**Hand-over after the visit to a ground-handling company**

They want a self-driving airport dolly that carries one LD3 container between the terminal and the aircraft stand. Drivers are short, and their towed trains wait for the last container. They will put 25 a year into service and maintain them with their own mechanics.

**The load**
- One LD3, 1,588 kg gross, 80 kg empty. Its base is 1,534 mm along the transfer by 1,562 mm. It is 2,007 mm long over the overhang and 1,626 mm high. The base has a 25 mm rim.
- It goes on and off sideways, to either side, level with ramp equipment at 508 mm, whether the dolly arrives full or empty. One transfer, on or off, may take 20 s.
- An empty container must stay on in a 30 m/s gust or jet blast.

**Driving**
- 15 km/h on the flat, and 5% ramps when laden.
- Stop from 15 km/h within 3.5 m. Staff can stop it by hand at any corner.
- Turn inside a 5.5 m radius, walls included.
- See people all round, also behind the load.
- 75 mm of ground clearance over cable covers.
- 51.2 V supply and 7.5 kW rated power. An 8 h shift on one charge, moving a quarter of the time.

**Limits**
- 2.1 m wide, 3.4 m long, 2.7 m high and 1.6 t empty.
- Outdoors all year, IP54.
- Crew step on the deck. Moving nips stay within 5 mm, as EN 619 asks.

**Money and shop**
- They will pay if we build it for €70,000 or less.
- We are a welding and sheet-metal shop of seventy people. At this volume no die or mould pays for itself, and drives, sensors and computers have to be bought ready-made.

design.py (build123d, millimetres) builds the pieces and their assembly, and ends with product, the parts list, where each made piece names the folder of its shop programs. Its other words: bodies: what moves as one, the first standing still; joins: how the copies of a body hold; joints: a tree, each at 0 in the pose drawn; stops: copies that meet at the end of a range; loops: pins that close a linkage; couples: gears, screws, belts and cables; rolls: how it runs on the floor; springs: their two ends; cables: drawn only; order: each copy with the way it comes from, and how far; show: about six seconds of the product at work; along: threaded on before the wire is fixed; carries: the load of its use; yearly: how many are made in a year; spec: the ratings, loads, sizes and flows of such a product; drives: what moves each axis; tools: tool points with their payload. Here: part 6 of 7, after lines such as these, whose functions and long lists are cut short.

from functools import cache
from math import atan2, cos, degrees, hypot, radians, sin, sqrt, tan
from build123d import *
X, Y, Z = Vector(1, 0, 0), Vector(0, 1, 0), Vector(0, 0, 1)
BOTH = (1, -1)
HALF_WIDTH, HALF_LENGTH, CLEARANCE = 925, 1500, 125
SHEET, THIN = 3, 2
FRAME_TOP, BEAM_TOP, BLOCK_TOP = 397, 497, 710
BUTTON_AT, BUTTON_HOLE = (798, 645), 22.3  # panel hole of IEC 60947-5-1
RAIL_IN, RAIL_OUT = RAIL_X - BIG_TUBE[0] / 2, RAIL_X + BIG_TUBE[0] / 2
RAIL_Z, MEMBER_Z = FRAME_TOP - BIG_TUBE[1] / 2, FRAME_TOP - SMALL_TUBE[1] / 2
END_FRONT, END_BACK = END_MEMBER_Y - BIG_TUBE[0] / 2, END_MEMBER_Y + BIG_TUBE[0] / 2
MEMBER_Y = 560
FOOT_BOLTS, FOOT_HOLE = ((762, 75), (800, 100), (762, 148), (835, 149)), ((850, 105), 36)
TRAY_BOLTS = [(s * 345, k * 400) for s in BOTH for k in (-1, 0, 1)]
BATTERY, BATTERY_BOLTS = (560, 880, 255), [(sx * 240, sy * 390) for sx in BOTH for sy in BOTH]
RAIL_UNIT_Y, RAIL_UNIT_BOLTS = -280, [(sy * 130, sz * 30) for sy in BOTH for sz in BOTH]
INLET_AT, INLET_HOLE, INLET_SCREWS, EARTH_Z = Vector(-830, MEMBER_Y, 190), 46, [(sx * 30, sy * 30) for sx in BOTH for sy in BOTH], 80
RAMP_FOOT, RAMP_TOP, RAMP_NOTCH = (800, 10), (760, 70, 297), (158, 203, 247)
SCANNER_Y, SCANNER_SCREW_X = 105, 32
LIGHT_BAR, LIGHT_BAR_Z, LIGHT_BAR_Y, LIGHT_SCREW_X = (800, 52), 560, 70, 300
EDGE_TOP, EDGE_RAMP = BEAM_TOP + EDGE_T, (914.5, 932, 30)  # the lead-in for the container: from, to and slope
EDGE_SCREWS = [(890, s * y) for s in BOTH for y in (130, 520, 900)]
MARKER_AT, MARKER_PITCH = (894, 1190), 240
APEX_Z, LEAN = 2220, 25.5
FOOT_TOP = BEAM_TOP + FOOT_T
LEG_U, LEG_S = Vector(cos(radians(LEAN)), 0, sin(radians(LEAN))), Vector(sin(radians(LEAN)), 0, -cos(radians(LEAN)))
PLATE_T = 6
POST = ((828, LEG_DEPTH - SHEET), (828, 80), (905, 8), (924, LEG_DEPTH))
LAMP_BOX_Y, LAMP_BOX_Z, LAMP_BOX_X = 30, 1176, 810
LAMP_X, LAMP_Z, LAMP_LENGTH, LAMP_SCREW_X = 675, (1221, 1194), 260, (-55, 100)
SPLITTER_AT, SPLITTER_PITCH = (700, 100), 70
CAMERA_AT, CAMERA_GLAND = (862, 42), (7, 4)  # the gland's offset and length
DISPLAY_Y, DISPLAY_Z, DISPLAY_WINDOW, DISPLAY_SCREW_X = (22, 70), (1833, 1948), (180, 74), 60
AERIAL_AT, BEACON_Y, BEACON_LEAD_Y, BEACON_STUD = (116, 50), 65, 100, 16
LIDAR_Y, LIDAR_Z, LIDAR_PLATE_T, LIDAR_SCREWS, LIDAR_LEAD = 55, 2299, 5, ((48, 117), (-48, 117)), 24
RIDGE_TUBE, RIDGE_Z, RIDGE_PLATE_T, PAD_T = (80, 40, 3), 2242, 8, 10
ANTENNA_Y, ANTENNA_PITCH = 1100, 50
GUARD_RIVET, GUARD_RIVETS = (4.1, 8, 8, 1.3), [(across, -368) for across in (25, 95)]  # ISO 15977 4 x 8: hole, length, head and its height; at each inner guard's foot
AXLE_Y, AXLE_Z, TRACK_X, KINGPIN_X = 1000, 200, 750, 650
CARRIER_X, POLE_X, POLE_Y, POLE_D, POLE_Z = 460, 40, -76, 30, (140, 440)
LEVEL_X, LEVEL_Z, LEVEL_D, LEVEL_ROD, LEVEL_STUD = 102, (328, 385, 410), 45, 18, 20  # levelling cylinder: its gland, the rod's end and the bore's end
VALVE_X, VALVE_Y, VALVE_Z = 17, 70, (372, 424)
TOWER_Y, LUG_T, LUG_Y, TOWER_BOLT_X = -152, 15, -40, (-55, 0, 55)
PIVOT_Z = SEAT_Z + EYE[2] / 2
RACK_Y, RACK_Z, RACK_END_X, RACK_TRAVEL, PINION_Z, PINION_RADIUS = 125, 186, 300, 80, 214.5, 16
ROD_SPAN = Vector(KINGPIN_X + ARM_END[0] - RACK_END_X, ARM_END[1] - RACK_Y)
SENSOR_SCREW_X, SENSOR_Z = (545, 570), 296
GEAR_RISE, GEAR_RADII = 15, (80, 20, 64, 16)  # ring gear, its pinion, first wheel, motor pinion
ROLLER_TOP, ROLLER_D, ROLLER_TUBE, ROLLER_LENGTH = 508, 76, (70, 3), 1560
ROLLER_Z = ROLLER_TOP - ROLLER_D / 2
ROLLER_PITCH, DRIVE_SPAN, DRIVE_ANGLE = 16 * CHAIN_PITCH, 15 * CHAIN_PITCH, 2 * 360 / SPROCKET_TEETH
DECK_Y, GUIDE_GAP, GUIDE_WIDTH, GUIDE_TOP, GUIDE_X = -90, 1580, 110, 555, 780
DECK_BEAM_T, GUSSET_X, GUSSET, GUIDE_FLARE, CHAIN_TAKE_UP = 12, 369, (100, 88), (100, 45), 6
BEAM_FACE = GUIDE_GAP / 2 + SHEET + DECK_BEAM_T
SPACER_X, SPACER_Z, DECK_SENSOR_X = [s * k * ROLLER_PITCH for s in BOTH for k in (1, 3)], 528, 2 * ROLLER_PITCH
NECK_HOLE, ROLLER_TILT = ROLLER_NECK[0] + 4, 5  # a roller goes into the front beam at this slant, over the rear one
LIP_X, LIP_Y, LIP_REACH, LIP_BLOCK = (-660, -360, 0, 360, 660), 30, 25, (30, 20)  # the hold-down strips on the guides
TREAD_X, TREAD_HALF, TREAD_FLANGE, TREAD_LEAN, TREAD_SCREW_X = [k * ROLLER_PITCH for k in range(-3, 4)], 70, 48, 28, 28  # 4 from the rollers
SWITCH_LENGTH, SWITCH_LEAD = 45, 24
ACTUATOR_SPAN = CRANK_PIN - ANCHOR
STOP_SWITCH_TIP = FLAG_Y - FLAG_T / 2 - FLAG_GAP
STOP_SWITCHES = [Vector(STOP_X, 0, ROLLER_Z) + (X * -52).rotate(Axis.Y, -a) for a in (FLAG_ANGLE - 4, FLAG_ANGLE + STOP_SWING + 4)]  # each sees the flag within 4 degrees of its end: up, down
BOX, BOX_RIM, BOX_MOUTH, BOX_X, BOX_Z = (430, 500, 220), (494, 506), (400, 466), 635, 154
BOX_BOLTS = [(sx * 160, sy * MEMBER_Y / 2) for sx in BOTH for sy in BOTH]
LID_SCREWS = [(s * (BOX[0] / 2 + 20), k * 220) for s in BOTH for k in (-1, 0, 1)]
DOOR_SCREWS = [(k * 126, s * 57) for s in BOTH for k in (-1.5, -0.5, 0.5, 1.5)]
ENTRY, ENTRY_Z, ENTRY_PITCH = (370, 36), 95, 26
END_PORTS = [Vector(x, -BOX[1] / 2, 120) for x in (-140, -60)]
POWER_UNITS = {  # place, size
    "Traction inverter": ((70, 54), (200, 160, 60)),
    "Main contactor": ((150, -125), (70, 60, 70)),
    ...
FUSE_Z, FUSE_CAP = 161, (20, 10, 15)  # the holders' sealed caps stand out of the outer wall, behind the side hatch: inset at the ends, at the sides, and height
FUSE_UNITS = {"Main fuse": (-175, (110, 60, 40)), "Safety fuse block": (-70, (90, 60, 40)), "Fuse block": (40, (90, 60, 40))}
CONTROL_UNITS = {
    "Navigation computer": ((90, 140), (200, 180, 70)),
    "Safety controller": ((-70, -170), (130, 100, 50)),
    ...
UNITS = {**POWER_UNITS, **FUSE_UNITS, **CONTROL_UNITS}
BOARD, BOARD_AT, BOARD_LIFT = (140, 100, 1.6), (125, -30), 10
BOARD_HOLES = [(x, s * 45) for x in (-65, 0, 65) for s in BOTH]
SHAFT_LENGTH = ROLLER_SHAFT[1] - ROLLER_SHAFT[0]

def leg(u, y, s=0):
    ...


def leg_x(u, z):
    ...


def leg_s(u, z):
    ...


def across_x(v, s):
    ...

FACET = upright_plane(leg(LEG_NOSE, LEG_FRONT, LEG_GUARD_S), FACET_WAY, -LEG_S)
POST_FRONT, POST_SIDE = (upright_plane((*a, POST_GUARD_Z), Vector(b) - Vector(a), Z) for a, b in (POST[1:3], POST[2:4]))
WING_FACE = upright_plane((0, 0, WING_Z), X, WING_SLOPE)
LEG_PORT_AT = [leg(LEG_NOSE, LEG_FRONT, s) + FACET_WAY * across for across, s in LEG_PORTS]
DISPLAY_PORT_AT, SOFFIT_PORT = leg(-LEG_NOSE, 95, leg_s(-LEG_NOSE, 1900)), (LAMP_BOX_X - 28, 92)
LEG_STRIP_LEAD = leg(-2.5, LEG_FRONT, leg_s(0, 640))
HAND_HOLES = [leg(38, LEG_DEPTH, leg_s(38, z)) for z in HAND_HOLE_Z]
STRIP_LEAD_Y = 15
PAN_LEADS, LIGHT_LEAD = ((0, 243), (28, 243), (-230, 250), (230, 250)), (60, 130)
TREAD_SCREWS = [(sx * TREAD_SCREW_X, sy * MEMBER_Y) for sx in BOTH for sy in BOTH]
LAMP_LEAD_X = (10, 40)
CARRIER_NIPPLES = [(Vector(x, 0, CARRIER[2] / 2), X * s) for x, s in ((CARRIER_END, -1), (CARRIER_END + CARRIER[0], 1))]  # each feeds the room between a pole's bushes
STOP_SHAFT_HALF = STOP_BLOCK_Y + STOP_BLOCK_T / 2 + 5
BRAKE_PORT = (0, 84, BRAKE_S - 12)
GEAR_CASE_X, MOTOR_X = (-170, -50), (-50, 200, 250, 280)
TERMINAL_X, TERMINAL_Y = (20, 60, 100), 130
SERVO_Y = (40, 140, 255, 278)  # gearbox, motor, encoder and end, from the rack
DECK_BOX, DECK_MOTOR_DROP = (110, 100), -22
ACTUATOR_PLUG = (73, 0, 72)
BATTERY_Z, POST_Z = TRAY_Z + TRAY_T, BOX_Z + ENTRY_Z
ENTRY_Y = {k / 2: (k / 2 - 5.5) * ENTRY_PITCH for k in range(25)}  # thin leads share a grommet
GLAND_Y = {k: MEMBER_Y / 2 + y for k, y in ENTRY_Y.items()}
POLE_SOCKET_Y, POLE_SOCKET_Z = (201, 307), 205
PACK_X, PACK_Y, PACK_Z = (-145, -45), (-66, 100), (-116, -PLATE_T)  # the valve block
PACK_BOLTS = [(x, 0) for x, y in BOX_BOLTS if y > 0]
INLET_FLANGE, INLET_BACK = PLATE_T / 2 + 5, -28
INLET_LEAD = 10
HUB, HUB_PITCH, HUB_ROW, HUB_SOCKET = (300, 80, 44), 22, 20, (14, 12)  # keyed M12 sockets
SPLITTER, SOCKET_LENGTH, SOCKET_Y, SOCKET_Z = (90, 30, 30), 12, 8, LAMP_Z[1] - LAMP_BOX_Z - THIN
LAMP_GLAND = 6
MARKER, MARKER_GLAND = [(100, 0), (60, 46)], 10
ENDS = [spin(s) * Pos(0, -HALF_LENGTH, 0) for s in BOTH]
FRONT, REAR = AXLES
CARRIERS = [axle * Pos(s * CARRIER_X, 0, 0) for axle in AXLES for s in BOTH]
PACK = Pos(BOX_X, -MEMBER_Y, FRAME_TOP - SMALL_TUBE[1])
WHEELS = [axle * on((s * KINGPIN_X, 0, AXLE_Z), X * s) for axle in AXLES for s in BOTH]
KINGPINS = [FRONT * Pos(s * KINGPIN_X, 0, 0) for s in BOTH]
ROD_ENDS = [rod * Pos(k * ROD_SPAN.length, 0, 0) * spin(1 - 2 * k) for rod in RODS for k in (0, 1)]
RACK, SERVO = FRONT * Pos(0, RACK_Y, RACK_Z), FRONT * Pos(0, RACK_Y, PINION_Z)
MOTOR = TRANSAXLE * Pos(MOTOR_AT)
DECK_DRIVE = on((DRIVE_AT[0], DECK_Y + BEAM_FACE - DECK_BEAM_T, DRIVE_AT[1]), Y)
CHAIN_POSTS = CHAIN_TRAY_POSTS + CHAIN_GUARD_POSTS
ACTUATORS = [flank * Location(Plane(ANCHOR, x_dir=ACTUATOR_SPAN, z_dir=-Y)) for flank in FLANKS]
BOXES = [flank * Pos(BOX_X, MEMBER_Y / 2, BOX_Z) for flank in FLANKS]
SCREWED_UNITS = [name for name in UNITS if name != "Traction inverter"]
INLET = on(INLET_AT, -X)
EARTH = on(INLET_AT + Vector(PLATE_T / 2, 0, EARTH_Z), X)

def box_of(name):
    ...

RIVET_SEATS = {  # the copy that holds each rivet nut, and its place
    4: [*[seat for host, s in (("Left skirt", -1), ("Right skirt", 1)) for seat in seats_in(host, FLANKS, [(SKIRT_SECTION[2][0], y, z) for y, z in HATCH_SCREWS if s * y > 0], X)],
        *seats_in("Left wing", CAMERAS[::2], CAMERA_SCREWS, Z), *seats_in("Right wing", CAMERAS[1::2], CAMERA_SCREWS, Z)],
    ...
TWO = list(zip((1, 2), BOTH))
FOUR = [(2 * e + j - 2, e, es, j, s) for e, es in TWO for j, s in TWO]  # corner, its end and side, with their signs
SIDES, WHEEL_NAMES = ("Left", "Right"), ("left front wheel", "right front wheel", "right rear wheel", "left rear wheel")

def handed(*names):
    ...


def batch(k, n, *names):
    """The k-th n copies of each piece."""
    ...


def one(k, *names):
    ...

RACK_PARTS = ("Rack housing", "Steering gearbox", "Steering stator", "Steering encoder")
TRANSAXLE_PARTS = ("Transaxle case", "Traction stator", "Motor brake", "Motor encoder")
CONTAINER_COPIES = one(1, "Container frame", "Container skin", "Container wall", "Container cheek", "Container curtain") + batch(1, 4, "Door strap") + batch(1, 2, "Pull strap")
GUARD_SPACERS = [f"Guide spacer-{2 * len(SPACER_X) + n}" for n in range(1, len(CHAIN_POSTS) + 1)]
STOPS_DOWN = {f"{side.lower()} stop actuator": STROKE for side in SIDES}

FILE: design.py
loops = [
    *[{"between": [f"carrier {k}", axle], "at": (CARRIERS[k - 1] * Pos(0, 0, PIVOT_Z)).position, "axis": Y, "type": "slot", "along": X} for k, axle in ((2, "front axle"), (4, "rear axle"))],
    *[{"between": [f"track rod {j}", f"knuckle {j}"], "at": ROD_ENDS[2 * j - 1].position, "axis": Z} for j in (1, 2)],
    *[{"between": [f"actuator rod {f}", f"stop {f}"], "at": (ACTUATORS[f - 1] * Pos(ACTUATOR_SPAN.length, 0, 0)).position, "axis": Y} for f in (1, 2)],
]

couples = [
    {"follows": "pinion", "drive": "steering", "ratio": -degrees(1 / PINION_RADIUS), "between": ["Rack pinion-1", "Rack bar-1"], "unit": True},
    {"follows": "steering rotor", "drive": "pinion", "ratio": 100, "between": ["Steering rotor-1", "Rack pinion-1"], "unit": True},
    {"follows": WHEEL_NAMES[2], "drive": WHEEL_NAMES[3], "ratio": 1, "between": ["Long half shaft-1", "Short half shaft-1"], "unit": True},  # a differential lets them differ in a turn
    {"follows": "layshaft", "drive": WHEEL_NAMES[3], "ratio": -GEAR_RADII[0] / GEAR_RADII[1], "between": ["Layshaft-1", "Short half shaft-1"], "unit": True},
    {"follows": "traction rotor", "drive": "layshaft", "ratio": -GEAR_RADII[2] / GEAR_RADII[3], "between": ["Traction rotor-1", "Layshaft-1"], "unit": True},
    {"follows": "roller 8", "drive": "deck", "between": ["Sprocket-8", "Sprocket-9"], "belt": "Drive chain-1"},
    *[{"follows": f"roller {k}", "drive": f"roller {k + 1}", "between": [f"Sprocket-{k}", f"Sprocket-{k + 1}"], "belt": f"Roller chain-{k}"} for k in range(7, 0, -1)],
]

drives = [
    {"joint": WHEEL_NAMES[3], "by": ["Traction stator-1", "Traction rotor-1"], "rated": 530, "peak": 1400, "speed": 1200, "brake": True},  # the torque is that of both rear wheels
    {"joint": "steering", "by": ["Steering stator-1", "Steering rotor-1"], "rated": 7000, "peak": 14000, "speed": 50},
    {"joint": "deck", "by": ["Deck motor-1", "Deck output-1"], "rated": 50, "peak": 100, "speed": 450, "brake": True},
    *[{"joint": name, "by": one(f, "Actuator case", "Actuator rod"), "rated": 2500, "peak": 3000, "speed": 10, "brake": True} for f, name in enumerate(STOPS_DOWN, 1)],
    # For a transfer the cylinders bring the rollers to 508 and lock there: the empty dolly comes down 14, which takes 4.6 kN at each corner.
    *[{"joint": f"suspension {k}", "by": one(k, "Levelling barrel", "Levelling rod"), "rated": 8000, "peak": 8800, "speed": 10, "brake": True} for k, *_ in FOUR],  # the pull, which is less than the push
]


# Order of assembly. A way is given for the front end or the left flank; s = -1 turns it for the other.


def put(names, way=None, travel=0, s=1):
    step = {"put": [names] if isinstance(names, str) else names}
    return step if way is None else {**step, "from": [s * way.X, s * way.Y, way.Z], "travel": travel}


def put_by(names, *moves, s=1):
    return {"put": names, "path": [[s * move.X, s * move.Y, move.Z] for move in moves]}


def group(name, *steps):
    return {"group": name, "steps": list(steps)}


def rivet_steps(*hosts):
    """One step for the rivet nuts of those copies that go in the same way; those that face the dolly's middle come down to their holes."""
    by_way = {}
    for d, seats in RIVET_SEATS.items():
        for n, (host, place) in enumerate(seats, 1):
            if host in hosts:
                way = tuple(round(c, 5) for c in place.z_axis.direction)
                by_way.setdefault((way, way[1] * place.position.Y < 0), []).append(f"Rivet nut M{d}-{n}")
    return [put_by(names, Vector(way) * 20, Z * 300) if inward else put(names, Vector(way), 200 if way[1] else 20) for (way, inward), names in by_way.items()]


def chassis_steps():
    yield put("Main rail-1")
    yield put(batch(1, 2, "Cross member"), -X, 100)
    yield put("Main rail-2", -X, 100)
    yield put(batch(1, 2, "Battery hanger"), -Z, 250)
    for n, s in TWO:
        yield put(one(n, "End member"), -Y, 100, s)
        yield put(batch(n, 3, "Outrigger"), X, 600, s)
        yield put(one(n, "Actuator anchor"), -Y, 100, s)
    yield put(batch(1, 2, "Switch plate") + batch(1, 2 * len(TREAD_X), "Tread post"), Z, 120)
    for k, e, es, j, s in FOUR:
        yield put(one(k, "Tower"), X * s, 600, es)
        yield put(one(k, "Tower foot"), -Z, 100)
        yield put(one(k, "Tower lug"), Z, 100)
        yield put(one(k, "Tower stay", "Corner tie"), -Y, 300, es)
        yield put(one(k, "Corner upright"), -Y, 100, es)
    for e, s in TWO:
        yield put(one(e, "Lower beam", "Upper beam"), -Y, 100, s)
    yield put(batch(1, 4, "Recovery eye"), -Z, 100)
    yield put(batch(1, 4, "Corner cap") + ["Front deck beam-1", "Rear deck beam-1"], Z, 300)
    for n, s in TWO:
        yield put(one(n, "Side rail"), X, 200, s)
        yield put(batch(n, 4, "Guide spacer") + batch(n, len(LIP_X), "Lip block"), -Y, 100, s)
    yield put(GUARD_SPACERS, Y, 100)
    yield put(batch(1, 4, "Deck gusset"), Z, 200)
    yield put("Inlet bracket-1", -Z, 100)
    yield from rivet_steps(*batch(1, 2, "Main rail", "End member", "Upper beam", "Side rail"), *batch(1, 4, "Tower stay", "Corner upright"), *batch(1, 6, "Outrigger"))


def wheel_steps(k, out):
    yield put(one(k, "Brake drum"), out, 150)
    yield put(one(k, "Rim", "Tyre"), out, 200)
    yield put(batch(k, 5, "Wheel bolt"), out, 60)


def suspension_steps(e, es):
    for k in (2 * e - 1, 2 * e):
        yield put([f"@eye {k}"], Z, 100)
        yield put(batch(k, 2, "Eye bolt"), Z, 80)
        yield put([f"@carrier {k}"], -Y, 200, es)
        yield put(one(k, "Pivot washer"), Y, 40, es)
        yield put(one(k, "Pivot bolt"), Y, 40, es)
        yield put(batch(k, 2, "Guide pole"), Z, 320)
        yield put(batch(k, 2, "Rebound stop"), -Z, 40)
        yield put(batch(k, 2, "Bump spacer"), Z, 150)
        yield put(batch(k, 2, "Bump stop"), Z, 150)
        yield put(batch(k, 2, "Road spring"), Z, 160)
        yield put(one(k, "Levelling barrel", "Levelling rod"), Z, 160)


def front_axle_steps():
    yield put("Front beam-1")
    yield put(batch(1, 2, "Axle seat"), Z, 60)
    yield put(batch(1, 2, "Rack shelf"), Y, 60)
    for j, s in TWO:
        yield put(one(j, "Kingpin boss"), X * s, 80)
    for j, s in TWO:
        yield put(one(2 * j - 1, "Kingpin bush"), Z, 50)
        yield put(one(2 * j, "Kingpin bush"), -Z, 50)
        yield put(one(j, "Kingpin seal"), Z, 20)
        yield put(one(j, "Kingpin nipple"), -Y, 20)
        yield put([f"@knuckle {j}"], X * s, 150)
        yield put(one(j, "Thrust race", "Thrust seat"), -Y, 100)
        yield put(one(j, "Kingpin shim"), -Y, 100)
        yield put(one(j, "Kingpin"), Z, 160)
        yield put(one(j, "Kingpin lock"), Y, 40)
        yield put(one(j, "Drum brake"), X * s, 150)
        yield put(batch(j, 4, "Brake screw"), X * s, 120)
        yield put([f"@hub {j}"], X * s, 150)
        yield put(one(j, "Outer cone", "Outer cup"), X * s, 70)
        for name, way in (("Spindle washer", X * s), ("Spindle nut", X * s), ("Split pin", Z), ("Hub cap", X * s)):
            yield put(one(j, name), way, 60)
    yield put("Sensor magnet-1", Z, 20)
    yield put(one(1, *RACK_PARTS, "Rack bar", "Rack pinion", "Steering rotor"), -Z, 200)
    yield put(batch(1, 4, "Rack bolt"), Z, 50)
    for j in (1, 2):
        yield put([f"@track rod {j}"], Y, 200)
        yield put(one(2 * j - 1, "Ball bolt"), -Z, 60)
        yield put(one(2 * j, "Ball bolt"), Z, 60)
    yield from rivet_steps("Front beam-1")
    yield put("Sensor bracket-1", Z, 80)
    yield put(batch(1, 2, "Bracket screw"), Z, 30)
    yield put("Angle sensor-1", -Y, 80)
    yield put(batch(1, 2, "Sensor screw"), Z, 30)
    yield from suspension_steps(1, 1)
    for j, s in TWO:
        yield from wheel_steps(j, X * s)


def rear_axle_steps():
    yield put(one(1, *TRANSAXLE_PARTS, "Long half shaft", "Short half shaft", "Layshaft", "Traction rotor") + batch(1, 2, "Axle brake"))
    for k, s in ((3, -1), (4, 1)):
        yield from wheel_steps(k, X * s)
    yield from suspension_steps(2, -1)


def running_gear_steps():
    for k, e, es, j, s in FOUR:
        bush = ("Eye bush", "Slotted bush")[j - 1]
        yield group(f"eye {k}", put(one(k, "Axle eye")), put(one(2 * e - 1, bush), Y, 50, es), put(one(2 * e, bush), -Y, 50, es), put(one(k, "Eye nipple"), Z, 20))
        yield group(f"carrier {k}", put(one(k, "Carrier")), *[put(batch(k, 4, name)[n::2], way, 50) for name in ("Pole bush", "Pole wiper") for n, way in enumerate((Z, -Z))],
                    put(one(k, "Pivot pin"), -Y, 170, es), *[put(one(2 * k - 1 + n, "Carrier nipple"), out * s, 20, es) for n, (_, out) in enumerate(CARRIER_NIPPLES)])
    for j, s in TWO:
        yield group(f"knuckle {j}", put(one(j, "Knuckle plate")), put(one(j, "Upper lug", "Steering arm"), X * -s, 80), put(one(j, "Spindle"), X * s, 60))
        yield group(f"hub {j}", put(one(j, "Front hub")), put(one(j, "Inner cone", "Inner cup"), X * -s, 50), put(one(j, "Hub seal"), X * -s, 30))
        along = across_x(ROD_SPAN.normalized(), s)
        yield group(f"track rod {j}", put(one(j, "Track rod")), *[put(one(n, *names), along * way, 60) for n, way in ((2 * j - 1, -1), (2 * j, 1)) for names in (["Rod nut"], ["Rod end", "Rod end ball"])])
    yield group("front axle", *front_axle_steps())
    yield group("rear axle", *rear_axle_steps())
    for (e, s), axle in zip(TWO, ("@front axle", "@rear axle")):
        yield put([axle], -Z, 480)  # jacked straight up, which squeezes the springs
        yield put(batch(e, 4, "Pole bolt") + batch(e, 2, "Cylinder bolt"), Z, 50)
        yield put(batch(e, 2, "Pole plate"), -Z, 50)
        yield put(batch(e, 2 * len(TOWER_BOLT_X), "Tower bolt"), -Z, 50)


def stop_steps(f, s):
    blocks = list(zip((2 * f - 1, 2 * f), BOTH))
    for k, way in blocks:
        yield group(f"stop block {k}", put(one(k, "Stop block")), put(one(k, "Stop bush"), Y * -way, 50, s))
    yield group(f"stop {f}", put(one(f, "Stop shaft")), put(one(f, "Stop flag"), Y, STOP_SHAFT_HALF, s),
                *[put(one(k, "Stop pawl"), Y * way, 50, s) for k, way in blocks], *[put([f"@stop block {k}"], Y * way, 50, s) for k, way in blocks])
    yield put_by([f"@stop {f}"], X * -140, Z * 300, s=s)
    yield put(batch(f, 4, "Stop block screw"), Z, 30)
    for name in ("Stop switch", "Stop switch nut"):
        yield put_by(batch(f, 2, name), Y * -50, X * -160, Z * 300, s=s)
    yield put_by(one(f, "Actuator case", "Actuator rod"), Z * -50, Y * -30, Z * -400, s=s)
    for n, way in ((2 * f - 1, -Y), (2 * f, Y)):
        yield put_by(one(n, "Actuator pin"), way * 45, X * -90, Z * 300, s=s)


def fitted(names, way, s=1):
    """Those units' screws, from outside their box."""
    return put([copy for name in names for copy in batch(SCREWED_UNITS.index(name) + 1, 2, "Unit screw")], way, 20, s)


def power_box_steps():
    yield put_by(["Isolator-1"], X * -28, Z * BOX[2])
    yield put("Isolator grommet-1", X, 30)
    yield put("Isolator handle-1", X, 30)
    yield put(one(1, *[name for name in POWER_UNITS if name != "Isolator"]), Z, BOX[2])
    yield fitted([name for name in POWER_UNITS if name in SCREWED_UNITS], -Z)
    yield put("Heat sink-1", -Z, 50)
    yield put(batch(1, 4, "Sink screw"), -Z, 50)
    yield put_by(one(1, *FUSE_UNITS), X * -30, Z * BOX[2])
    yield fitted(FUSE_UNITS, X)
    yield put(batch(1, len(END_PORTS), "Box grommet"), -Y, 20)


def control_box_steps():
    yield put(batch(1, len(BOARD_HOLES), "Board standoff"), -Z, 20)
    yield put("Body controller-1", Z, BOX[2])
    yield put(batch(1, len(BOARD_HOLES), "Board screw"), Z, 20)
    yield put(one(1, *CONTROL_UNITS), Z, BOX[2])
    yield fitted(CONTROL_UNITS, -Z)


def electric_steps():
    yield group("battery", put("Battery tray-1"), put("Battery-1", Z, 50), put(batch(1, 4, "Battery bolt"), -Z, 30))
    yield put(["@battery"], -Z, 300)
    yield put(batch(1, len(TRAY_BOLTS), "Tray bolt"), -Z, 30)
    for f, s in TWO:
        yield put_by(batch(f, len(TRAY_BOLTS) // 2, "Tray nut"), Z * 30, X * 600, s=s)
    for names, way, travel in ((["Charge inlet-1"], -X, 40), (["Earth lug-1"], X, 20), (["Earth screw-1"], X, 20), (["Inlet box-1"], X, 60), (batch(1, 4, "Inlet screw"), -X, 25),
                               (["Levelling pack-1"], -Z, 320), (batch(1, len(PACK_BOLTS), "Pack bolt"), -Z, 25)):
        yield put(names, way, travel)
    for (f, s), box, contents, rail_unit in zip(TWO, ("Power", "Control"), (power_box_steps(), control_box_steps()), ("Brake actuator-1", "Charger-1")):
        lugs, doors = batch(f, len(BOX_BOLTS), "Box lug"), len(DOOR_SCREWS)
        yield group(f"box {f}", put(f"{box} box-1"), put(one(f, "Box rim"), Z, 30), put(lugs[::2], Y, 50, s), put(lugs[1::2], -Y, 50, s),
                    put(batch(f, len(LID_SCREWS), "Lid standoff"), -Z, 20), put(batch(f, doors, "Door standoff"), -X, 20, s), *contents, put(f"{box} entry-1", -X, 30, s),
                    put(one(f, "Lid gasket"), Z, 20), put(one(f, "Box lid"), Z, 30), put(batch(f, len(LID_SCREWS), "Lid screw"), Z, 20),
                    put(one(f, "Door gasket"), X, 20, s), put(one(f, "Box door"), X, 50, s), put(batch(f, doors, "Door screw"), X, 20, s))
        yield put([f"@box {f}"], -Z, 300)
        yield put(batch(f, 4, "Box bolt"), -Z, 20)
        yield put(rail_unit, X, 600, s)
        yield put(batch(f, 4, "Rail unit bolt"), X, 20, s)
        yield put(one(f, "Signal hub"), Z, 250)
        yield put(batch(f, 2, "Hub screw") + one(f, "Beam grommet"), Y, 25, s)


def deck_steps():
    turn = {"at": Vector(0, DECK_Y - BEAM_FACE + DECK_BEAM_T / 2, ROLLER_Z), "axis": X, "angle": ROLLER_TILT}
    yield put(one(1, "Deck gearbox", "Deck motor", "Deck output"), -Z, 350)
    yield put(batch(1, 4, "Gearbox bolt"), Y, 35)
    for k in range(1, 9):
        yield group(f"roller {k}", put(one(k, "Roller tube")), put(one(2 * k - 1, "Roller end"), -Y, 30), put(one(2 * k, "Roller end"), Y, 30),
                    put(one(k, "Roller shaft"), Y, SHAFT_LENGTH), put(one(k, "Roller sleeve"), -Y, ROLLER_LENGTH + 100))
        yield {**put_by([f"@roller {k}"], Y.rotate(Axis.X, ROLLER_TILT) * 60, Z * 150), "turn": turn}
        for n, s in ((2 * k - 1, -1), (2 * k, 1)):
            yield put(one(n, "Bearing housing", "Bearing ring"), Y * s, 90)
            yield put(batch(n, 2, "Bearing bolt"), Y * s, 60)
    yield put(batch(1, 16, "Ring grub") + batch(1, 9, "Key"), Z, 15)
    yield put(batch(1, 9, "Sprocket"), Y, 60)
    yield put(batch(1, 9, "Sprocket grub"), Z, 15)
    yield {"put": batch(1, 7, "Roller chain") + ["Drive chain-1"], "in_place": "threaded"}
    for e, s in TWO:
        yield put(batch(e, 2, "Load switch"), -Y, 60, s)
        yield put(batch(e, 2, "Load switch nut"), -Y, 40, s)
    yield put_by(["Chain guard-1"], Y * 30, X.rotate(Axis.Y, -DRIVE_ANGLE) * -200, Z * -400)
    yield group("chain tray", put("Chain tray-1"), put(batch(1, 2, "Tray grommet"), Z, 100))
    yield put_by(["@chain tray"], Y * 100, Z * 300)
    yield put(batch(1, len(CHAIN_POSTS), "Guard screw"), Y, 20)


def recess_steps(e, s):
    yield group(f"recess {e}", put(one(e, "Recess pan")), put(one(e, "Bumper insert"), Z, 200), put(batch(e, 2, "Insert strip"), Z, 100),
                put(batch(e, len(PAN_LEADS), "Pan grommet"), Y, 20, s))
    yield put([f"@recess {e}"], -Y, 200, s)
    yield put(batch(e, 4, "Pan screw"), -Y, 20, s)
    yield put_by(one(e, "Scanner"), Z * 24, Y * -200, s=s)
    yield put(batch(e, 2, "Scanner screw"), -Z, 20)
    yield put(one(e, "Scanner nose"), -Y, 200, s)
    for name in ("Nose sleeve", "Nose screw"):
        yield put(batch(e, 4, name), -Y, 25, s)


def cover_steps(e, s):
    yield group(f"cover {e}", put(("Front cover-1", "Rear cover-1")[e - 1]), put(one(e, "Light hood"), Z, 120), put_by(one(e, "Cover grommet"), Z * 8, Y * -150, s=s),
                put(one(e, "Light bar", "Light bar lens"), -Y, 120, s), put(batch(e, 2, "Light bar screw"), -Z, 20), put(one(e, "Light bezel"), -Y, 40, s))
    yield put([f"@cover {e}"], Z, 150)
    yield put(batch(e, 4, "Cover screw"), Z, 20)


def guide_steps():
    yield put(one(1, *handed("deck edge")) + batch(1, len(TREAD_X), "Tread"), Z, 100)
    yield put(batch(1, 2 * len(EDGE_SCREWS), "Edge screw") + batch(1, len(TREAD_X) * len(TREAD_SCREWS), "Tread screw"), Z, 20)
    for e, s in TWO:
        yield put(one(e, "Container guide"), Z, 100)
        yield put(batch(e, 4, "Guide screw"), -Y, 30, s)
        yield put(one(e, "Guide lip"), Z, 50)
        yield put(batch(e, len(LIP_X), "Lip screw"), Z, 30)


def mast_steps(e, es):
    yield put(one(e, "Left leg back"))
    yield put(one(e, "Right leg back"), -X, 100, es)
    for side in SIDES:
        yield put(one(e, f"{side} leg face"), -Y, 150, es)
    for name, way in (("Crossbar", -Y), ("Left sleeve", -Y), ("Right sleeve", -Y), ("Crossbar back", Y), ("Display frame", -Y), ("Visor", -Y), ("Apex plate", Z), ("Ridge pad", Y)):
        yield put(one(e, name), way, 150, es)
    corners = [(2 * e + j - 2, side, s) for (j, s), side in zip(TWO, SIDES)]
    for k, side, s in corners:
        for copy, way in ((f"Mast foot-{k}", -Z), (f"Block strut-{k}", -Y), (f"Block cap-{k}", X * s), (f"Block back-{k}", Y), (f"{side} post-{e}", -Y), (f"Post back-{k}", Y),
                          (f"Soffit-{k}", X * s), (f"{side} lamp box-{e}", -Y), (f"{side} wing-{e}", X * s), (f"Wing tip-{k}", X * s)):
            yield put(copy, way, 400 if way.X else 150, es)
    yield from rivet_steps(*one(e, *handed("wing")))
    for k, side, s in corners:
        for copy, out, away in ((f"Leg grommet-{2 * k - 1}", FACET.z_dir, Y), (f"Leg grommet-{2 * k}", FACET.z_dir, X), (f"Display grommet-{k}", -LEG_U, Y), (f"Soffit grommet-{k}", -Z, Y)):
            yield put_by([copy], across_x(out * 8, s), across_x(away * 120, s), s=es)
        for name, way in (("Leg guard", -Y), ("Inner guard", -X), ("Post guard", POST_FRONT.z_dir), ("Post side guard", X), ("Leg strip", -Y), ("Post strip", -X),
                          ("Corner camera", WING_FACE.z_dir), ("White lamp", -Y), ("Amber lamp", -Y), ("Splitter", Y)):
            yield put(one(k, name), across_x(way, s), 140, es)
        yield put(batch(k, len(GUARD_RIVETS), "Guard rivet"), across_x(-LEG_U, s), 20, es)
    yield put(batch(e, 4, "Camera screw"), WING_FACE.z_dir, 30, es)
    yield put(batch(e, 2 * len(HAND_HOLES), "Leg plug"), Y, 20, es)
    yield put(batch(e, 4, "Splitter screw"), -Z, 20)
    yield put(batch(e, 8, "Lamp screw"), Y, 20, es)
    yield put_by(one(e, "Beacon"), Z * (BEACON_STUD + 2), Y * -150, s=es)
    yield put(one(e, "Beacon nut", "Visor grommet"), -Z, 20)
    yield put(one(e, "Display"), Y, 120, es)
    yield put(batch(e, 2, "Display screw") + one(e, "Aerial"), -Z, 30)
    yield put(one(e, "Aerial nut"), Z, 20)
    yield put([f"@lidar {e}"], Z, 100)
    yield put(batch(e, 2, "Lidar plate screw"), Z, 20)


def outside_steps():
    for e, s in TWO:
        dowels = batch(e, 4, "Lidar dowel")
        yield group(f"lidar {e}", put(one(e, "Lidar base")), put(dowels[:2], -Z, 20), put(dowels[2:], Z, 20), put(one(e, "Lidar plate"), -Z, 50), put(one(e, "Lidar", "Lidar window"), Z, 50),
                    put(one(e, "Lidar screw", "Lidar grommet"), -Z, 60))
        yield group(f"mast {e}", *mast_steps(e, s))
        yield put(batch(e, 2, "Foot dowel"), Z, 30)
        yield put([f"@mast {e}"], Z, 200)
        yield put(batch(e, 8, "Foot bolt"), -Z, 400)
        yield put(batch(e, 2, "Foot grommet"), -Z, 30)
        yield from recess_steps(e, s)
        yield put(one(e, "Belly plate"), -Z, 50)
        yield put(batch(e, 4, "Belly screw"), -Z, 20)
        yield put(one(e, "Beam strip"), -Y, 50, s)
        yield group(f"fascia {e}", put(one(e, "Fascia")), put(batch(e, 2, "Stop button"), -Y, 40, s), put(batch(e, 2, "Button contacts"), Y, 40, s))
        yield put([f"@fascia {e}"], -Y, 200, s)
        yield put(batch(e, 4, "Fascia screw", "Strut screw"), -Y, 20, s)
    yield group("ridge", put("Ridge beam-1"), *[put(one(e, "Ridge end"), -Y, 50, s) for e, s in TWO], *rivet_steps("Ridge beam-1"),
                put(batch(1, 2, "Antenna"), Z, 50), put(batch(1, 4, "Antenna screw"), Z, 20))
    yield put(["@ridge"], Z, 250)
    for n, s in TWO:
        yield put(batch(n, 4, "Ridge bolt"), Y, 30, s)
        for skirt in one(n, *handed("skirt")):
            yield put(skirt, X, 60, s)
        yield from rivet_steps(*one(n, *handed("skirt")))
        for name, count in (("Skirt screw", 6), ("Side hatch", 1), ("Hatch screw", 4)):
            yield put(batch(n, count, name), X, 60, s)
    for k, lens in enumerate(batch(1, 2, "Amber marker lens", "White marker lens"), 1):
        yield put(one(k, "Marker lamp") + [lens], Z, 100)
    yield put(batch(1, 8, "Marker screw"), Z, 20)
    yield put(CONTAINER_COPIES, X, 2 * HALF_WIDTH)  # it rolls in under the guides' lips, while the stops are down

order = [
    *chassis_steps(),
    *running_gear_steps(),
    *[step for flank in TWO for step in stop_steps(*flank)],
    *electric_steps(),
    *deck_steps(),
    *[step for end in TWO for step in cover_steps(*end)],
    *guide_steps(),
    *outside_steps(),
]


# Cables
# Rails
#   51.2 V, 300 A peak: battery, main fuse, isolator, contactor, traction inverter, and back from the inverter to the battery (50 mm2).
#   51.2 V, safety fuse block, ahead of the contactor (35 mm2): brake actuator 10 A, steering drive 30 A, converter 25 A. They work on through a stop.
#   51.2 V, fuse block, behind the contactor (35 mm2): deck drive 30 A, levelling pack 20 A. Both blocks return at the inverter (35 mm2).
#   24 V, 30 A, converter and buffer battery, which charges its own cells and goes off with the isolator: safety controller and body controller;
#   from that the computer, with router and inertial unit, and the lamp trunks.
#   24 V, 10 A, from the body controller's fuse F5 through the safety controller's two relay contacts in series: the stop actuators, 4 A each, and their relays' coils.
#   12 V, 2 A, each signal hub: lidar and cameras.
#   230 V, 16 A, charge inlet: the charger, which feeds the battery with 50 A. The inlet's earth goes to its own screw on the chassis.
# Drivers and inputs
#   Traction motor, its brake and its encoder: traction inverter, by three phase cables and two leads.
#   Steering motor and encoder: steering drive. Deck motor with its brake and Hall sensors: deck drive. Drum brakes: four hoses from the brake actuator.
#   Levelling cylinders: pressure and return hoses from the pack; their valves and stroke sensors: signal hubs.
#   Stop actuators: the body controller's relays. Lamps, strips, light bars, beacons, displays, stop and load switches: signal hubs, by each end's lamp trunk.
#   Lidars, cameras, the scanners' data and the angle sensor: computer, by each end's data trunk and signal hub.
#   Coaxial leads without a break: both antennas to the computer's receiver, the front aerial to the router, the rear one to the radio stop.
#   Stop buttons, by the trunks, and the scanners' safe outputs, by leads of their own: the safety controller's two channels.
#   The computer's first CAN serves the body controller, the battery and the hubs, and the safety controller listens to it. Its second CAN runs to the safety controller and on in
#   the cable to the power box, with torque-off and the contactor's coil. That cable is looped through deck drive, inverter, steering drive, brake actuator and levelling pack.
# A trip cuts the stop actuators, the deck and the traction torque at once, and opens the brake actuator's valve: its accumulator brakes all four drums at 4 m/s2,
# 3 m from 15 km/h with 0.2 s to react, while the steering holds its line. 1.5 s later the steering's torque goes off, the contactor opens and the spring brake closes.
# The dolly moves only while both "up" switches are made, and the deck backs the container 4 off a stop before that is lowered.
# Cables are tied to the frame every 300 mm. Ties, most plugs and the strips' lead sleeves aren't drawn

POWER, SIGNAL, HOSE, EARTH_WIRE = "#e2661a rubber", "black rubber", "dark grey rubber", "#8fb320 rubber"


def cable(d, finish, *points, place=Pos(), side=1):
    """Straight runs, with bends of 3.5 diameters' radius. A body's name among the points carries those that follow it."""
    body, corners = "chassis", []
    for point in points:
        if isinstance(point, str):
            body = point
        else:
            corners.append((body, (place * Pos(across_x(Vector(point), side))).position))
    ways = [(b - a).normalized() for (_, a), (_, b) in zip(corners, corners[1:])]
    through = [[*corners[0], ways[0]]]
    for (body, corner), before, after in zip(corners[1:], ways, ways[1:]):
        reach = 3.5 * d * tan(radians(before.get_angle(after) / 2))
        through += [[body, corner - before * reach, before], [body, corner + after * reach, after]]
    return {"d": d, "finish": finish, "through": through + [[*corners[-1], ways[-1]]]}


def world(place, *point):
    return (place * Pos(*point)).position


def in_box(f, *points):
    return [world(BOXES[f - 1], *point) for point in points]


def in_end(e, *points, side=1):
    return [world(ENDS[e - 1], side * x, y, z) for x, y, z in points]


def socket(name, x, y):
    """A point on a unit's top, at that place in its box."""
    return world(box_of(name), x, y, SHEET + UNITS[name][1][2])


def header(name):
    return world(BOXES[1], *(Vector(BOARD_AT) + HEADERS[name] + Z * (BOARD_LIFT + BOARD[2])))


def rise(point, z=POST_Z):
    return [point, (point.X, point.Y, z)]


def jumper(d, finish, a, b, high):
    return cable(d, finish, *rise(a, BOX_Z + high), *rise(b, BOX_Z + high)[::-1])


def from_side(f, k, x, z):
    """From a unit's inboard face up to the level of the k-th grommet."""
    return in_box(f, (x, ENTRY_Y[k], z), (x - 50, ENTRY_Y[k], z), (x - 50 - ENTRY_Z + z, ENTRY_Y[k], ENTRY_Z))


def from_fuse(y, x, z=145):
    """Out of a fuse holder's face, as far as x."""
    return in_box(1, (FUSE_FACE, y, z), (x, y, z))


def down_to(name, x, y, z=145):
    return rise(socket(name, x, y), BOX_Z + z)[::-1]


def lane(k, x, y, s=1):
    """Out of the k-th grommet and along the underside of the main rail."""
    return [(s * x, s * GLAND_Y[k], POST_Z), (s * x, y, POST_Z)]


def face_socket(k, row, y):
    """From the depth y in the end's frame, behind a hub, into its k-th socket of the upper (1) or lower (-1) row."""
    return [(k * HUB_PITCH, depth, RAIL_Z + row * HUB_ROW) for depth in (y, HUB_FACE)]


def top_socket(k, z):
    return [(k * HUB_PITCH, HUB_MIDDLE, high) for high in (HUB_TOP, z)]


def through_foot(x, y, z, top):
    """From that level through the mast's foot, and up the leg to the height top."""
    u = (x - leg_x(0, FOOT_TOP + 8)) * cos(radians(LEAN))
    return [(x, y, z), (x, y, FOOT_TOP + 8), leg(u, y, leg_s(u, top))]


INVERTER_FACE, FUSE_FACE, POST_X = -30, BOX[0] / 2 - SHEET - FUSE_UNITS["Main fuse"][1][2], BATTERY[0] / 2 + 12
OVER_RAIL, HOSE_Z, OIL_Z = 412, 268, (385, 403)  # the oil hoses pass under the deck beams and over the rails
HUB_FACE, HUB_TOP, HUB_END = (size + HUB_SOCKET[1] for size in (END_BACK + HUB[2], RAIL_Z + HUB[1] / 2, HUB[0] / 2))
HUB_MIDDLE = END_BACK + HUB[2] / 2
HEADERS = {"supply": (46, -38), "front trunk": (-44, 38), "rear trunk": (-41, -38), "battery bus": (-60, 0), "safety": (18, -38), "computer": (48, 38)}
CYLINDER = Vector(RAIL_OUT + 48, RAIL_UNIT_Y - 115, RAIL_Z)
FOOT_X = [FOOT_HOLE[0][0] + k * 6 for k in (-1, 0, 1)]
PACK_FACES = [PACK.position.Y + y for y in PACK_Y]


def supply_cables():
    for k, y, inside in ((4, POLE_SOCKET_Y[0], [*in_box(1, (-160, ENTRY_Y[4], ENTRY_Z), (-75, ENTRY_Y[4], 182)), *from_fuse(-205, 30, 182)[::-1]]),
                         (5, POLE_SOCKET_Y[1], from_side(1, 5, INVERTER_FACE, 35)[::-1])):
        yield cable(14, POWER, (POST_X, y, POLE_SOCKET_Z), (POST_X + 20, y, POLE_SOCKET_Z), (RAIL_OUT + 15, GLAND_Y[k], POST_Z), *inside)
    yield cable(12, POWER, *rise(socket("Isolator", 192, -215), BOX_Z + FUSE_Z - 30))
    yield jumper(12, POWER, socket("Isolator", 155, -215), socket("Main contactor", 130, -125), 120)
    yield jumper(12, POWER, socket("Main contactor", 165, -110), socket("Traction inverter", 150, -5), 120)
    yield cable(12, POWER, *in_box(1, (140, -180, 40), (80, -180, 40), (80, -180, 150)), *from_fuse(-93, 80, 150)[::-1])
    for finish, y in ((POWER, 70), (SIGNAL, 10)):
        yield cable(12, finish, *from_fuse(y, 110, FUSE_Z), socket("Traction inverter", 110, y))
    yield cable(12, SIGNAL, *in_box(1, (192, -25, FUSE_Z), (192, -5, FUSE_Z)))
    yield cable(8, POWER, *from_fuse(-75, 50), *down_to("Converter", 10, -165))
    yield cable(8, POWER, *from_fuse(-58, 0), *down_to("Steering drive", -85, -140))
    yield cable(8, POWER, *from_fuse(-41, -30), *in_box(1, (-140, ENTRY_Y[0], 145), (-185, ENTRY_Y[0], ENTRY_Z)), *lane(0, 386, -20), (CYLINDER.X, -90, POST_Z),
                *rise(CYLINDER + Vector(0, 196, -44))[::-1])
    yield cable(8, POWER, *from_fuse(50, 60), *down_to("Deck drive", -25, 160))
    port = world(BOXES[0], *END_PORTS[1])
    yield cable(8, POWER, *from_fuse(30, 20), *in_box(1, (END_PORTS[1].X, -20, END_PORTS[1].Z)), (port.X, PACK_FACES[1], port.Z))
    yield cable(4, SIGNAL, *in_box(1, (140, -215, 30), (35, -215, 30)))
    yield cable(10, SIGNAL, *rise(socket("Converter", -100, -165)), *in_box(1, (-125, ENTRY_Y[3], ENTRY_Z)), *lane(3, 350, -495), *lane(8, 350, -495, -1)[::-1],
                *in_box(2, (-190, ENTRY_Y[8], ENTRY_Z), (-140, ENTRY_Y[8], 142)), *down_to("Buffer battery", 130, -170, 142))
    for y in POLE_SOCKET_Y:
        yield cable(8, POWER, *rise(Vector(-RAIL_OUT - 60, y, RAIL_Z - 55), POLE_SOCKET_Z), (-POST_X, y, POLE_SOCKET_Z))
    inlet, lug = world(INLET, 0, 0, INLET_BACK), world(EARTH, 0, -24, 3.5)
    yield cable(INLET_LEAD, POWER, inlet, (-700, inlet.Y, inlet.Z), (-700, inlet.Y, 310), (-450, inlet.Y, 310), (-450, 115 - RAIL_UNIT_Y, 310))
    yield cable(4, EARTH_WIRE, (lug.X, lug.Y, INLET_AT.Z + INLET_HOLE / 2 - 1), lug)


def motor_cables():
    for k, x, y, terminal in zip((6, 7, 8), (329, 343.5, 358), (560, 580, 600), TERMINAL_X[::-1]):
        post = world(MOTOR, terminal, TERMINAL_Y, 0)
        yield cable(14, POWER, *from_side(1, k, INVERTER_FACE, 35), *lane(k, x, y), "rear axle", (post.X, y, post.Z), post)
    encoder, brake = world(MOTOR, MOTOR_X[3] - 15, 32, 0), world(MOTOR, MOTOR_X[2] - 15, 64, 48)
    yield cable(6, SIGNAL, *from_side(1, 9, INVERTER_FACE, 35), *lane(9, 369, 620), (300, 620, POST_Z), (200, 620, 295), "rear axle", (encoder.X, 620, 295), encoder - Y * 60, encoder)
    yield cable(6, SIGNAL, *from_side(1, 10, INVERTER_FACE, 35), *lane(10, 376, 640), (300, 640, POST_Z), (200, 640, brake.Z), "rear axle", (brake.X, 640, brake.Z), brake)
    motor = world(DECK_DRIVE, -160, DECK_MOTOR_DROP, -DECK_BOX[1] / 2 - 44)
    yield cable(8, POWER, *rise(socket("Deck drive", -90, ENTRY_Y[11])), *lane(11, 385, 560), (640, 560, POST_Z), (motor.X, 560, motor.Z), motor)
    stator, encoder = world(SERVO, 40, 195, 0), world(SERVO, 0, SERVO_Y[3], 0)
    yield cable(10, POWER, *rise(socket("Steering drive", -170, ENTRY_Y[1])), *lane(1, 374, stator.Y), (260, stator.Y, POST_Z), (190, stator.Y, 190), "front axle", stator + X * 50, stator)
    yield cable(6, SIGNAL, *rise(socket("Steering drive", -170, ENTRY_Y[2])), *lane(2, 362, -540), (260, -540, POST_Z), "front axle", (0, -540, encoder.Z), encoder)


def drive_bus():
    yield cable(6, SIGNAL, *in_box(2, (-10, 60, 20), (-34, 60, 20), (-34, -120, 20)))  # computer to safety controller
    yield cable(6, SIGNAL, *rise(socket("Safety controller", -100, -135), BOX_Z + 77), *in_box(2, (-125, ENTRY_Y[2], 77), (-175, ENTRY_Y[2], ENTRY_Z)), *lane(2, 340, 490, -1),
                (230, 490, POST_Z), (335, 490, 222), (345, GLAND_Y[12], 222), (376, GLAND_Y[12], 222), (403, GLAND_Y[12], POST_Z), *rise(socket("Deck drive", -75, ENTRY_Y[12]))[::-1])
    yield jumper(6, SIGNAL, socket("Deck drive", -15, 205), socket("Traction inverter", 30, 125), 95)
    yield jumper(6, SIGNAL, socket("Traction inverter", -15, -15), socket("Steering drive", -85, -90), 100)
    yield jumper(4, SIGNAL, socket("Traction inverter", 100, -18), socket("Main contactor", 122, -102), 95)
    port = world(BOXES[0], *END_PORTS[0])
    yield cable(6, SIGNAL, *rise(socket("Steering drive", END_PORTS[0].X, -145), port.Z), port - Y * 70, CYLINDER + Vector(12, 285, -17), CYLINDER + Vector(12, 230, -17))
    yield cable(6, SIGNAL, *rise(CYLINDER + Vector(6, 182, -44), 262), (555, -330, 262), (555, PACK_FACES[1], 262))


def control_cables():
    yield cable(6, SIGNAL, *rise(header("battery bus")), *in_box(2, (-150, ENTRY_Y[5], ENTRY_Z)), (-POST_X, -GLAND_Y[5], POST_Z))
    yield jumper(8, POWER, socket("Buffer battery", 171, -130), header("supply"), 115)
    yield jumper(8, SIGNAL, socket("Safety controller", -20, -150), header("safety"), 100)
    yield jumper(6, SIGNAL, header("computer"), socket("Navigation computer", 173, 55), 100)
    yield jumper(6, SIGNAL, socket("Radio router", -50, 205), socket("Navigation computer", 20, 225), 100)
    yield jumper(4, SIGNAL, socket("Inertial unit", 25, -5), socket("Navigation computer", 25, 55), 120)
    yield jumper(6, SIGNAL, socket("Safety controller", -100, -190), socket("Buffer battery", 60, -200), 122)
    front_data, rear_data = from_side(2, 11, -10, 58), [*rise(socket("Navigation computer", 100, 55), BOX_Z + 115), *in_box(2, (-80, ENTRY_Y[0], 115), (-160, ENTRY_Y[0], ENTRY_Z))]
    front_lamps, rear_lamps = ([*rise(header(name)), *in_box(2, (-170, ENTRY_Y[k], ENTRY_Z))] for name, k in (("front trunk", 10), ("rear trunk", 1)))
    for e, s, runs in ((1, -1, ((11, front_data), (10, front_lamps))), (2, 1, ((0, rear_data), (1, rear_lamps)))):
        for n, (k, start) in enumerate(runs):
            x, y = 298 - 14 * n, s * (528 - 14 * n)
            yield cable(8 + 2 * n, SIGNAL, *start, *lane(k, 384 - 14 * n, y, -1), (-x, y, POST_Z), (-x, y, OVER_RAIL),
                        *in_end(e, (x, 450, OVER_RAIL), (x - 30, 365 + 25 * n, RAIL_Z - HUB_ROW), *face_socket(3 - n, -1, 315 + 15 * n), side=s))
    sensor = world(KINGPINS[0], -19, 0, SENSOR_Z - 10)
    yield cable(4, SIGNAL, "front axle", sensor, sensor - X * 18, sensor + Vector(-18, 50, 0), (540, -925, 245), (290, -925, 245), "chassis", (200, -1000, 320), *in_end(1, *face_socket(0, -1, 345)))


def home_runs(e):
    """An end's aerial, antenna and scanner, straight to their units in the control box."""
    def home(d, k, x, low, *inside):
        """From the lane x over the battery, down beside it, and in by the k-th grommet."""
        y = -GLAND_Y[k]
        return [(-x, y, OVER_RAIL), (-298, y, OVER_RAIL), (-298, y, POST_Z), *in_box(2, (-195, ENTRY_Y[k], ENTRY_Z), (-150, ENTRY_Y[k], low), (inside[0][0], ENTRY_Y[k], low), *[(*p, low) for p in inside])]

    s, port = (-1, 1)[e - 1], DISPLAY_PORT_AT - Y * 3.3
    aerial = [*through_foot(FOOT_X[1], 117.5, 448, 1600), leg(46, port.Y, leg_s(46, 1750)), port + X * 62, (AERIAL_AT[0], port.Y, port.Z), (*AERIAL_AT, port.Z), (*AERIAL_AT, DISPLAY_Z[0] + 14)]
    antenna = [*through_foot(FOOT_X[0], 113, 457, 2170), (25, 96, 2215), (0, 104, RIDGE_Z - 2), *[(0, HALF_LENGTH - ANTENNA_Y, z) for z in (RIDGE_Z - 2, RIDGE_Z + RIDGE_TUBE[1] / 2)]]
    ways = {1: ((aerial, 6.5, 236, 25, (-100, 125)), (antenna, 7, 246, 60, (-85, 90), (-10, 90))), 2: ((aerial, 3, 246, 35, (-110, -120)), (antenna, 3.5, 236, 60, (-60, 70), (-10, 70)))}
    for mast, k, x, *inside in ways[e]:
        z = mast[0][2]
        yield cable(5, SIGNAL, *in_end(e, *mast[::-1], (s * x, 335, z), (s * x, 500, z), (s * x, 560, OVER_RAIL)), *home(5, k, x, *inside))
    (x, z), k = PAN_LEADS[1], (6, 4)[e - 1]
    yield cable(6, SIGNAL, *in_end(e, (x, SCANNER_Y + 42, z), (x, 330, z), (s * 190, 420, z), (s * 226, 450, OVER_RAIL)), *home(6, k, 226, 35, ((-52, -80)[e - 1], -120)))


def hoses():
    side, down = X * 8, Z * -22
    starts = [[CYLINDER + side, CYLINDER + side - Y * 45, (436, -490, 290), (436, -760, 290)],
              [CYLINDER - side, CYLINDER - side - Y * 40, (420, -455, HOSE_Z), (420, -495, HOSE_Z), (-400, -495, HOSE_Z), (-400, -700, HOSE_Z)],
              [*rise(CYLINDER + down + Y * 15, HOSE_Z), (396, -340, HOSE_Z), (396, 485, HOSE_Z), (-400, 485, HOSE_Z), (-400, 700, HOSE_Z)],
              [*rise(CYLINDER + down + Y * 55, HOSE_Z), (406, -290, HOSE_Z), (406, 700, HOSE_Z)]]
    for start, wheel, body in zip(starts, WHEELS, ("knuckle 1", "knuckle 2", "rear axle", "rear axle")):
        yield cable(6, HOSE, *start, *[world(wheel, x * (-1 if wheel.position.X * wheel.position.Y > 0 else 1), 145, z) for x, z in ((150, -190), (60, -130))], body,
                    world(wheel, 0, 130, -70), world(wheel, 0, 130, BRAKE_PORT[2] + 4), world(wheel, 0, BRAKE_PORT[1] + 8, BRAKE_PORT[2] + 4))
    (low, high), valve_x, valve_y = OIL_Z, CARRIER_X + LEVEL_X, AXLE_Y - POLE_Y - VALVE_Y
    for k in BOTH:
        x = 506 + 6 * k
        front = [(x, PACK_FACES[0], 290), (x, PACK_FACES[0] - 40, 290), (x, PACK_FACES[0] - 40, low)]
        rear = [(x, PACK_FACES[1], 290), (x, PACK_FACES[1] + 30, 290), (x, PACK_FACES[1] + 30, high), (x, MEMBER_Y + 40, high), (x, MEMBER_Y + 90, low)]
        for s, start, axle in ((-1, front, FRONT), (1, rear, REAR)):
            yield cable(6, HOSE, *start, (x, s * (valve_y - 90), low), *[(valve_x + 8 * k, s * y, low) for y in (valve_y - 30, valve_y)])
            yield cable(6, HOSE, *[(way * (valve_x - VALVE_X), -22 + 6 * k, high) for way in BOTH], place=axle)


def end_cables(e, es):
    """Each hub also serves the stop of the flank to its +x."""
    def run(d, *points):
        return cable(d, SIGNAL, *points, place=ENDS[e - 1])

    yield run(8, (0, SCANNER_Y + 42, PAN_LEADS[0][1]), (0, HUB_MIDDLE, PAN_LEADS[0][1]), (0, HUB_MIDDLE, 2 * RAIL_Z - HUB_TOP))
    yield run(7, (LIGHT_LEAD[0], 104, LIGHT_BAR_Z), (*LIGHT_LEAD, LIGHT_BAR_Z), (*LIGHT_LEAD, 465), *top_socket(1, 430)[::-1])
    yield run(5, (0, STRIP_LEAD_Y, BEAM_TOP), (0, STRIP_LEAD_Y, BEAM_TOP - 50), *top_socket(0, BEAM_TOP - 50)[::-1])
    yield cable(6, SIGNAL, *top_socket(1, 457), *through_foot(FOOT_X[0], 113, 457, 2170), (0, LIDAR_Y + LIDAR_LEAD, 2228), (0, LIDAR_Y + LIDAR_LEAD, LIDAR_Z), place=ENDS[e - 1], side=-1)
    plug = world(ACTUATORS[0], *ACTUATOR_PLUG) + Y * HALF_LENGTH
    yield run(6, f"actuator {e}", plug, plug - Y * 48, "chassis", (540, plug.Y - 48, OVER_RAIL), (306, plug.Y - 48, OVER_RAIL), (306, 385, OVER_RAIL), *face_socket(3, 1, 314))
    for n, switch in enumerate(STOP_SWITCHES):
        tail, x, y = switch + Y * (HALF_LENGTH + STOP_SWITCH_TIP - SWITCH_LENGTH), 256 + 8 * n, HALF_LENGTH - 50 - 12 * n
        yield run(4, tail, (tail.X, y, tail.Z), (740, y, OVER_RAIL), (x, y, OVER_RAIL), (x, 420 - 15 * n, OVER_RAIL), *face_socket(1 + n, 1, 330 - 8 * n))


def corner_cables(k, e, es, j, s):
    def run(d, *points):
        return cable(d, SIGNAL, *points, place=ENDS[e - 1], side=s)

    def up_leg(n, x, y, top):
        """From the hub's n-th socket; the inner ones' leads run higher."""
        z = 465 - 8 * n
        return [*top_socket(n, z), *through_foot(x, y, z, top)]

    wing_port, button_port = LEG_PORT_AT
    outboard, inboard = (SPLITTER_AT[0] + k * (SPLITTER[0] / 2 + SOCKET_LENGTH) for k in BOTH)
    far, near, middle = SPLITTER_AT[1] + SOCKET_Y, SPLITTER_AT[1] - SOCKET_Y, LAMP_Z[1]
    camera = WING_FACE.from_local_coords((CAMERA_AT[0], CAMERA_AT[1] + CAMERA_GLAND[0], -CAMERA_GLAND[1]))
    yield run(7, *up_leg(5, FOOT_X[2], 100, 1080), wing_port - X * 32, wing_port + X * 40, (inboard - 30, near, middle), (inboard, near, middle))
    yield run(4, *up_leg(4, FOOT_X[2], 111, 560), button_port - FACET.z_dir * 14, button_port + FACET.z_dir * 22, (BUTTON_AT[0] + 2, 42, BUTTON_AT[1]), (BUTTON_AT[0] + 2, 24, BUTTON_AT[1]))
    yield run(4, *up_leg(3, FOOT_X[0], 95, 560), LEG_STRIP_LEAD + Y * 44, LEG_STRIP_LEAD)
    inner = DISPLAY_PORT_AT + Y * 3
    beacon = [(0, BEACON_LEAD_Y, inner.Z), (0, BEACON_LEAD_Y, DISPLAY_Z[1] + PLATE_T)]
    yield run(6, *up_leg(2, FOOT_X[0], 104, 1820), inner + X * 38, *([(60, inner.Y, inner.Z), (60, DISPLAY_Y[1], inner.Z)] if s > 0 else [inner - X * 30, *beacon]))
    (white, amber), gland, plug = (LAMP_X + x for x in LAMP_LEAD_X), LAMP_BOX_Y + LAMP_GLAND, SPLITTER_AT[1] - SPLITTER[1] / 2 - SOCKET_LENGTH
    yield run(4, (white, gland, LAMP_Z[0]), (white, gland + 10, LAMP_Z[0]), (white, plug - 10, middle), (white, plug, middle))
    yield run(4, (amber, gland, middle), (amber, plug, middle))
    yield run(4, (outboard, near, middle), (*SOFFIT_PORT, middle), (*SOFFIT_PORT, 1252), camera - WING_FACE.z_dir * 13.5, camera)
    yield run(4, (outboard, far, middle), (786, far, middle), (802, POST[1][1] + 9, middle), (POST[1][0] - 12, POST[1][1] + 9, middle))
    lamp, upper, lower = (MARKER_AT[0] - 4, HALF_LENGTH - MARKER_AT[1]), RAIL_Z + HUB_ROW, RAIL_Z - HUB_ROW
    yield run(4, (HUB_END, HUB_MIDDLE, upper), (200, HUB_MIDDLE, upper), (280, 270, OVER_RAIL), (700, 290, OVER_RAIL), (*lamp, OVER_RAIL + 10), (*lamp, EDGE_TOP - MARKER_GLAND))
    strip, (x, z) = (RAMP_NOTCH[0] + 9, RAMP_TOP[1] + 50), PAN_LEADS[3]
    yield run(4, (*strip, RAMP_TOP[2]), (*strip, z), (x, 135, z), (x, HUB_MIDDLE, z), (x, HUB_MIDDLE, lower), (HUB_END, HUB_MIDDLE, lower))
    tail = HALF_LENGTH + es * DECK_Y - BEAM_FACE + DECK_BEAM_T - SWITCH_LENGTH
    yield run(4, (DECK_SENSOR_X, tail, SPACER_Z), (DECK_SENSOR_X, tail - SWITCH_LEAD, SPACER_Z), (DECK_SENSOR_X, tail - SWITCH_LEAD, OVER_RAIL), (315, tail - 70, OVER_RAIL), (315, 368, OVER_RAIL),
              *face_socket(5, 1, 306))
    valve = HALF_LENGTH - AXLE_Y - 22
    yield run(5, (CARRIER_X + LEVEL_X - VALVE_X, valve, 418), (328, valve, 418), (328, 352, OVER_RAIL), *face_socket(6, 1, 298))


cables = [*supply_cables(), *motor_cables(), *drive_bus(), *control_cables(), *home_runs(1), *home_runs(2), *hoses(),
          *[c for end in TWO for c in end_cables(*end)], *[c for corner in FOUR for c in corner_cables(*corner)]]

PAYLOAD_KG, DECK_RUN = 1588, 900
LEVELLERS = [f"suspension {k}" for k, *_ in FOUR]
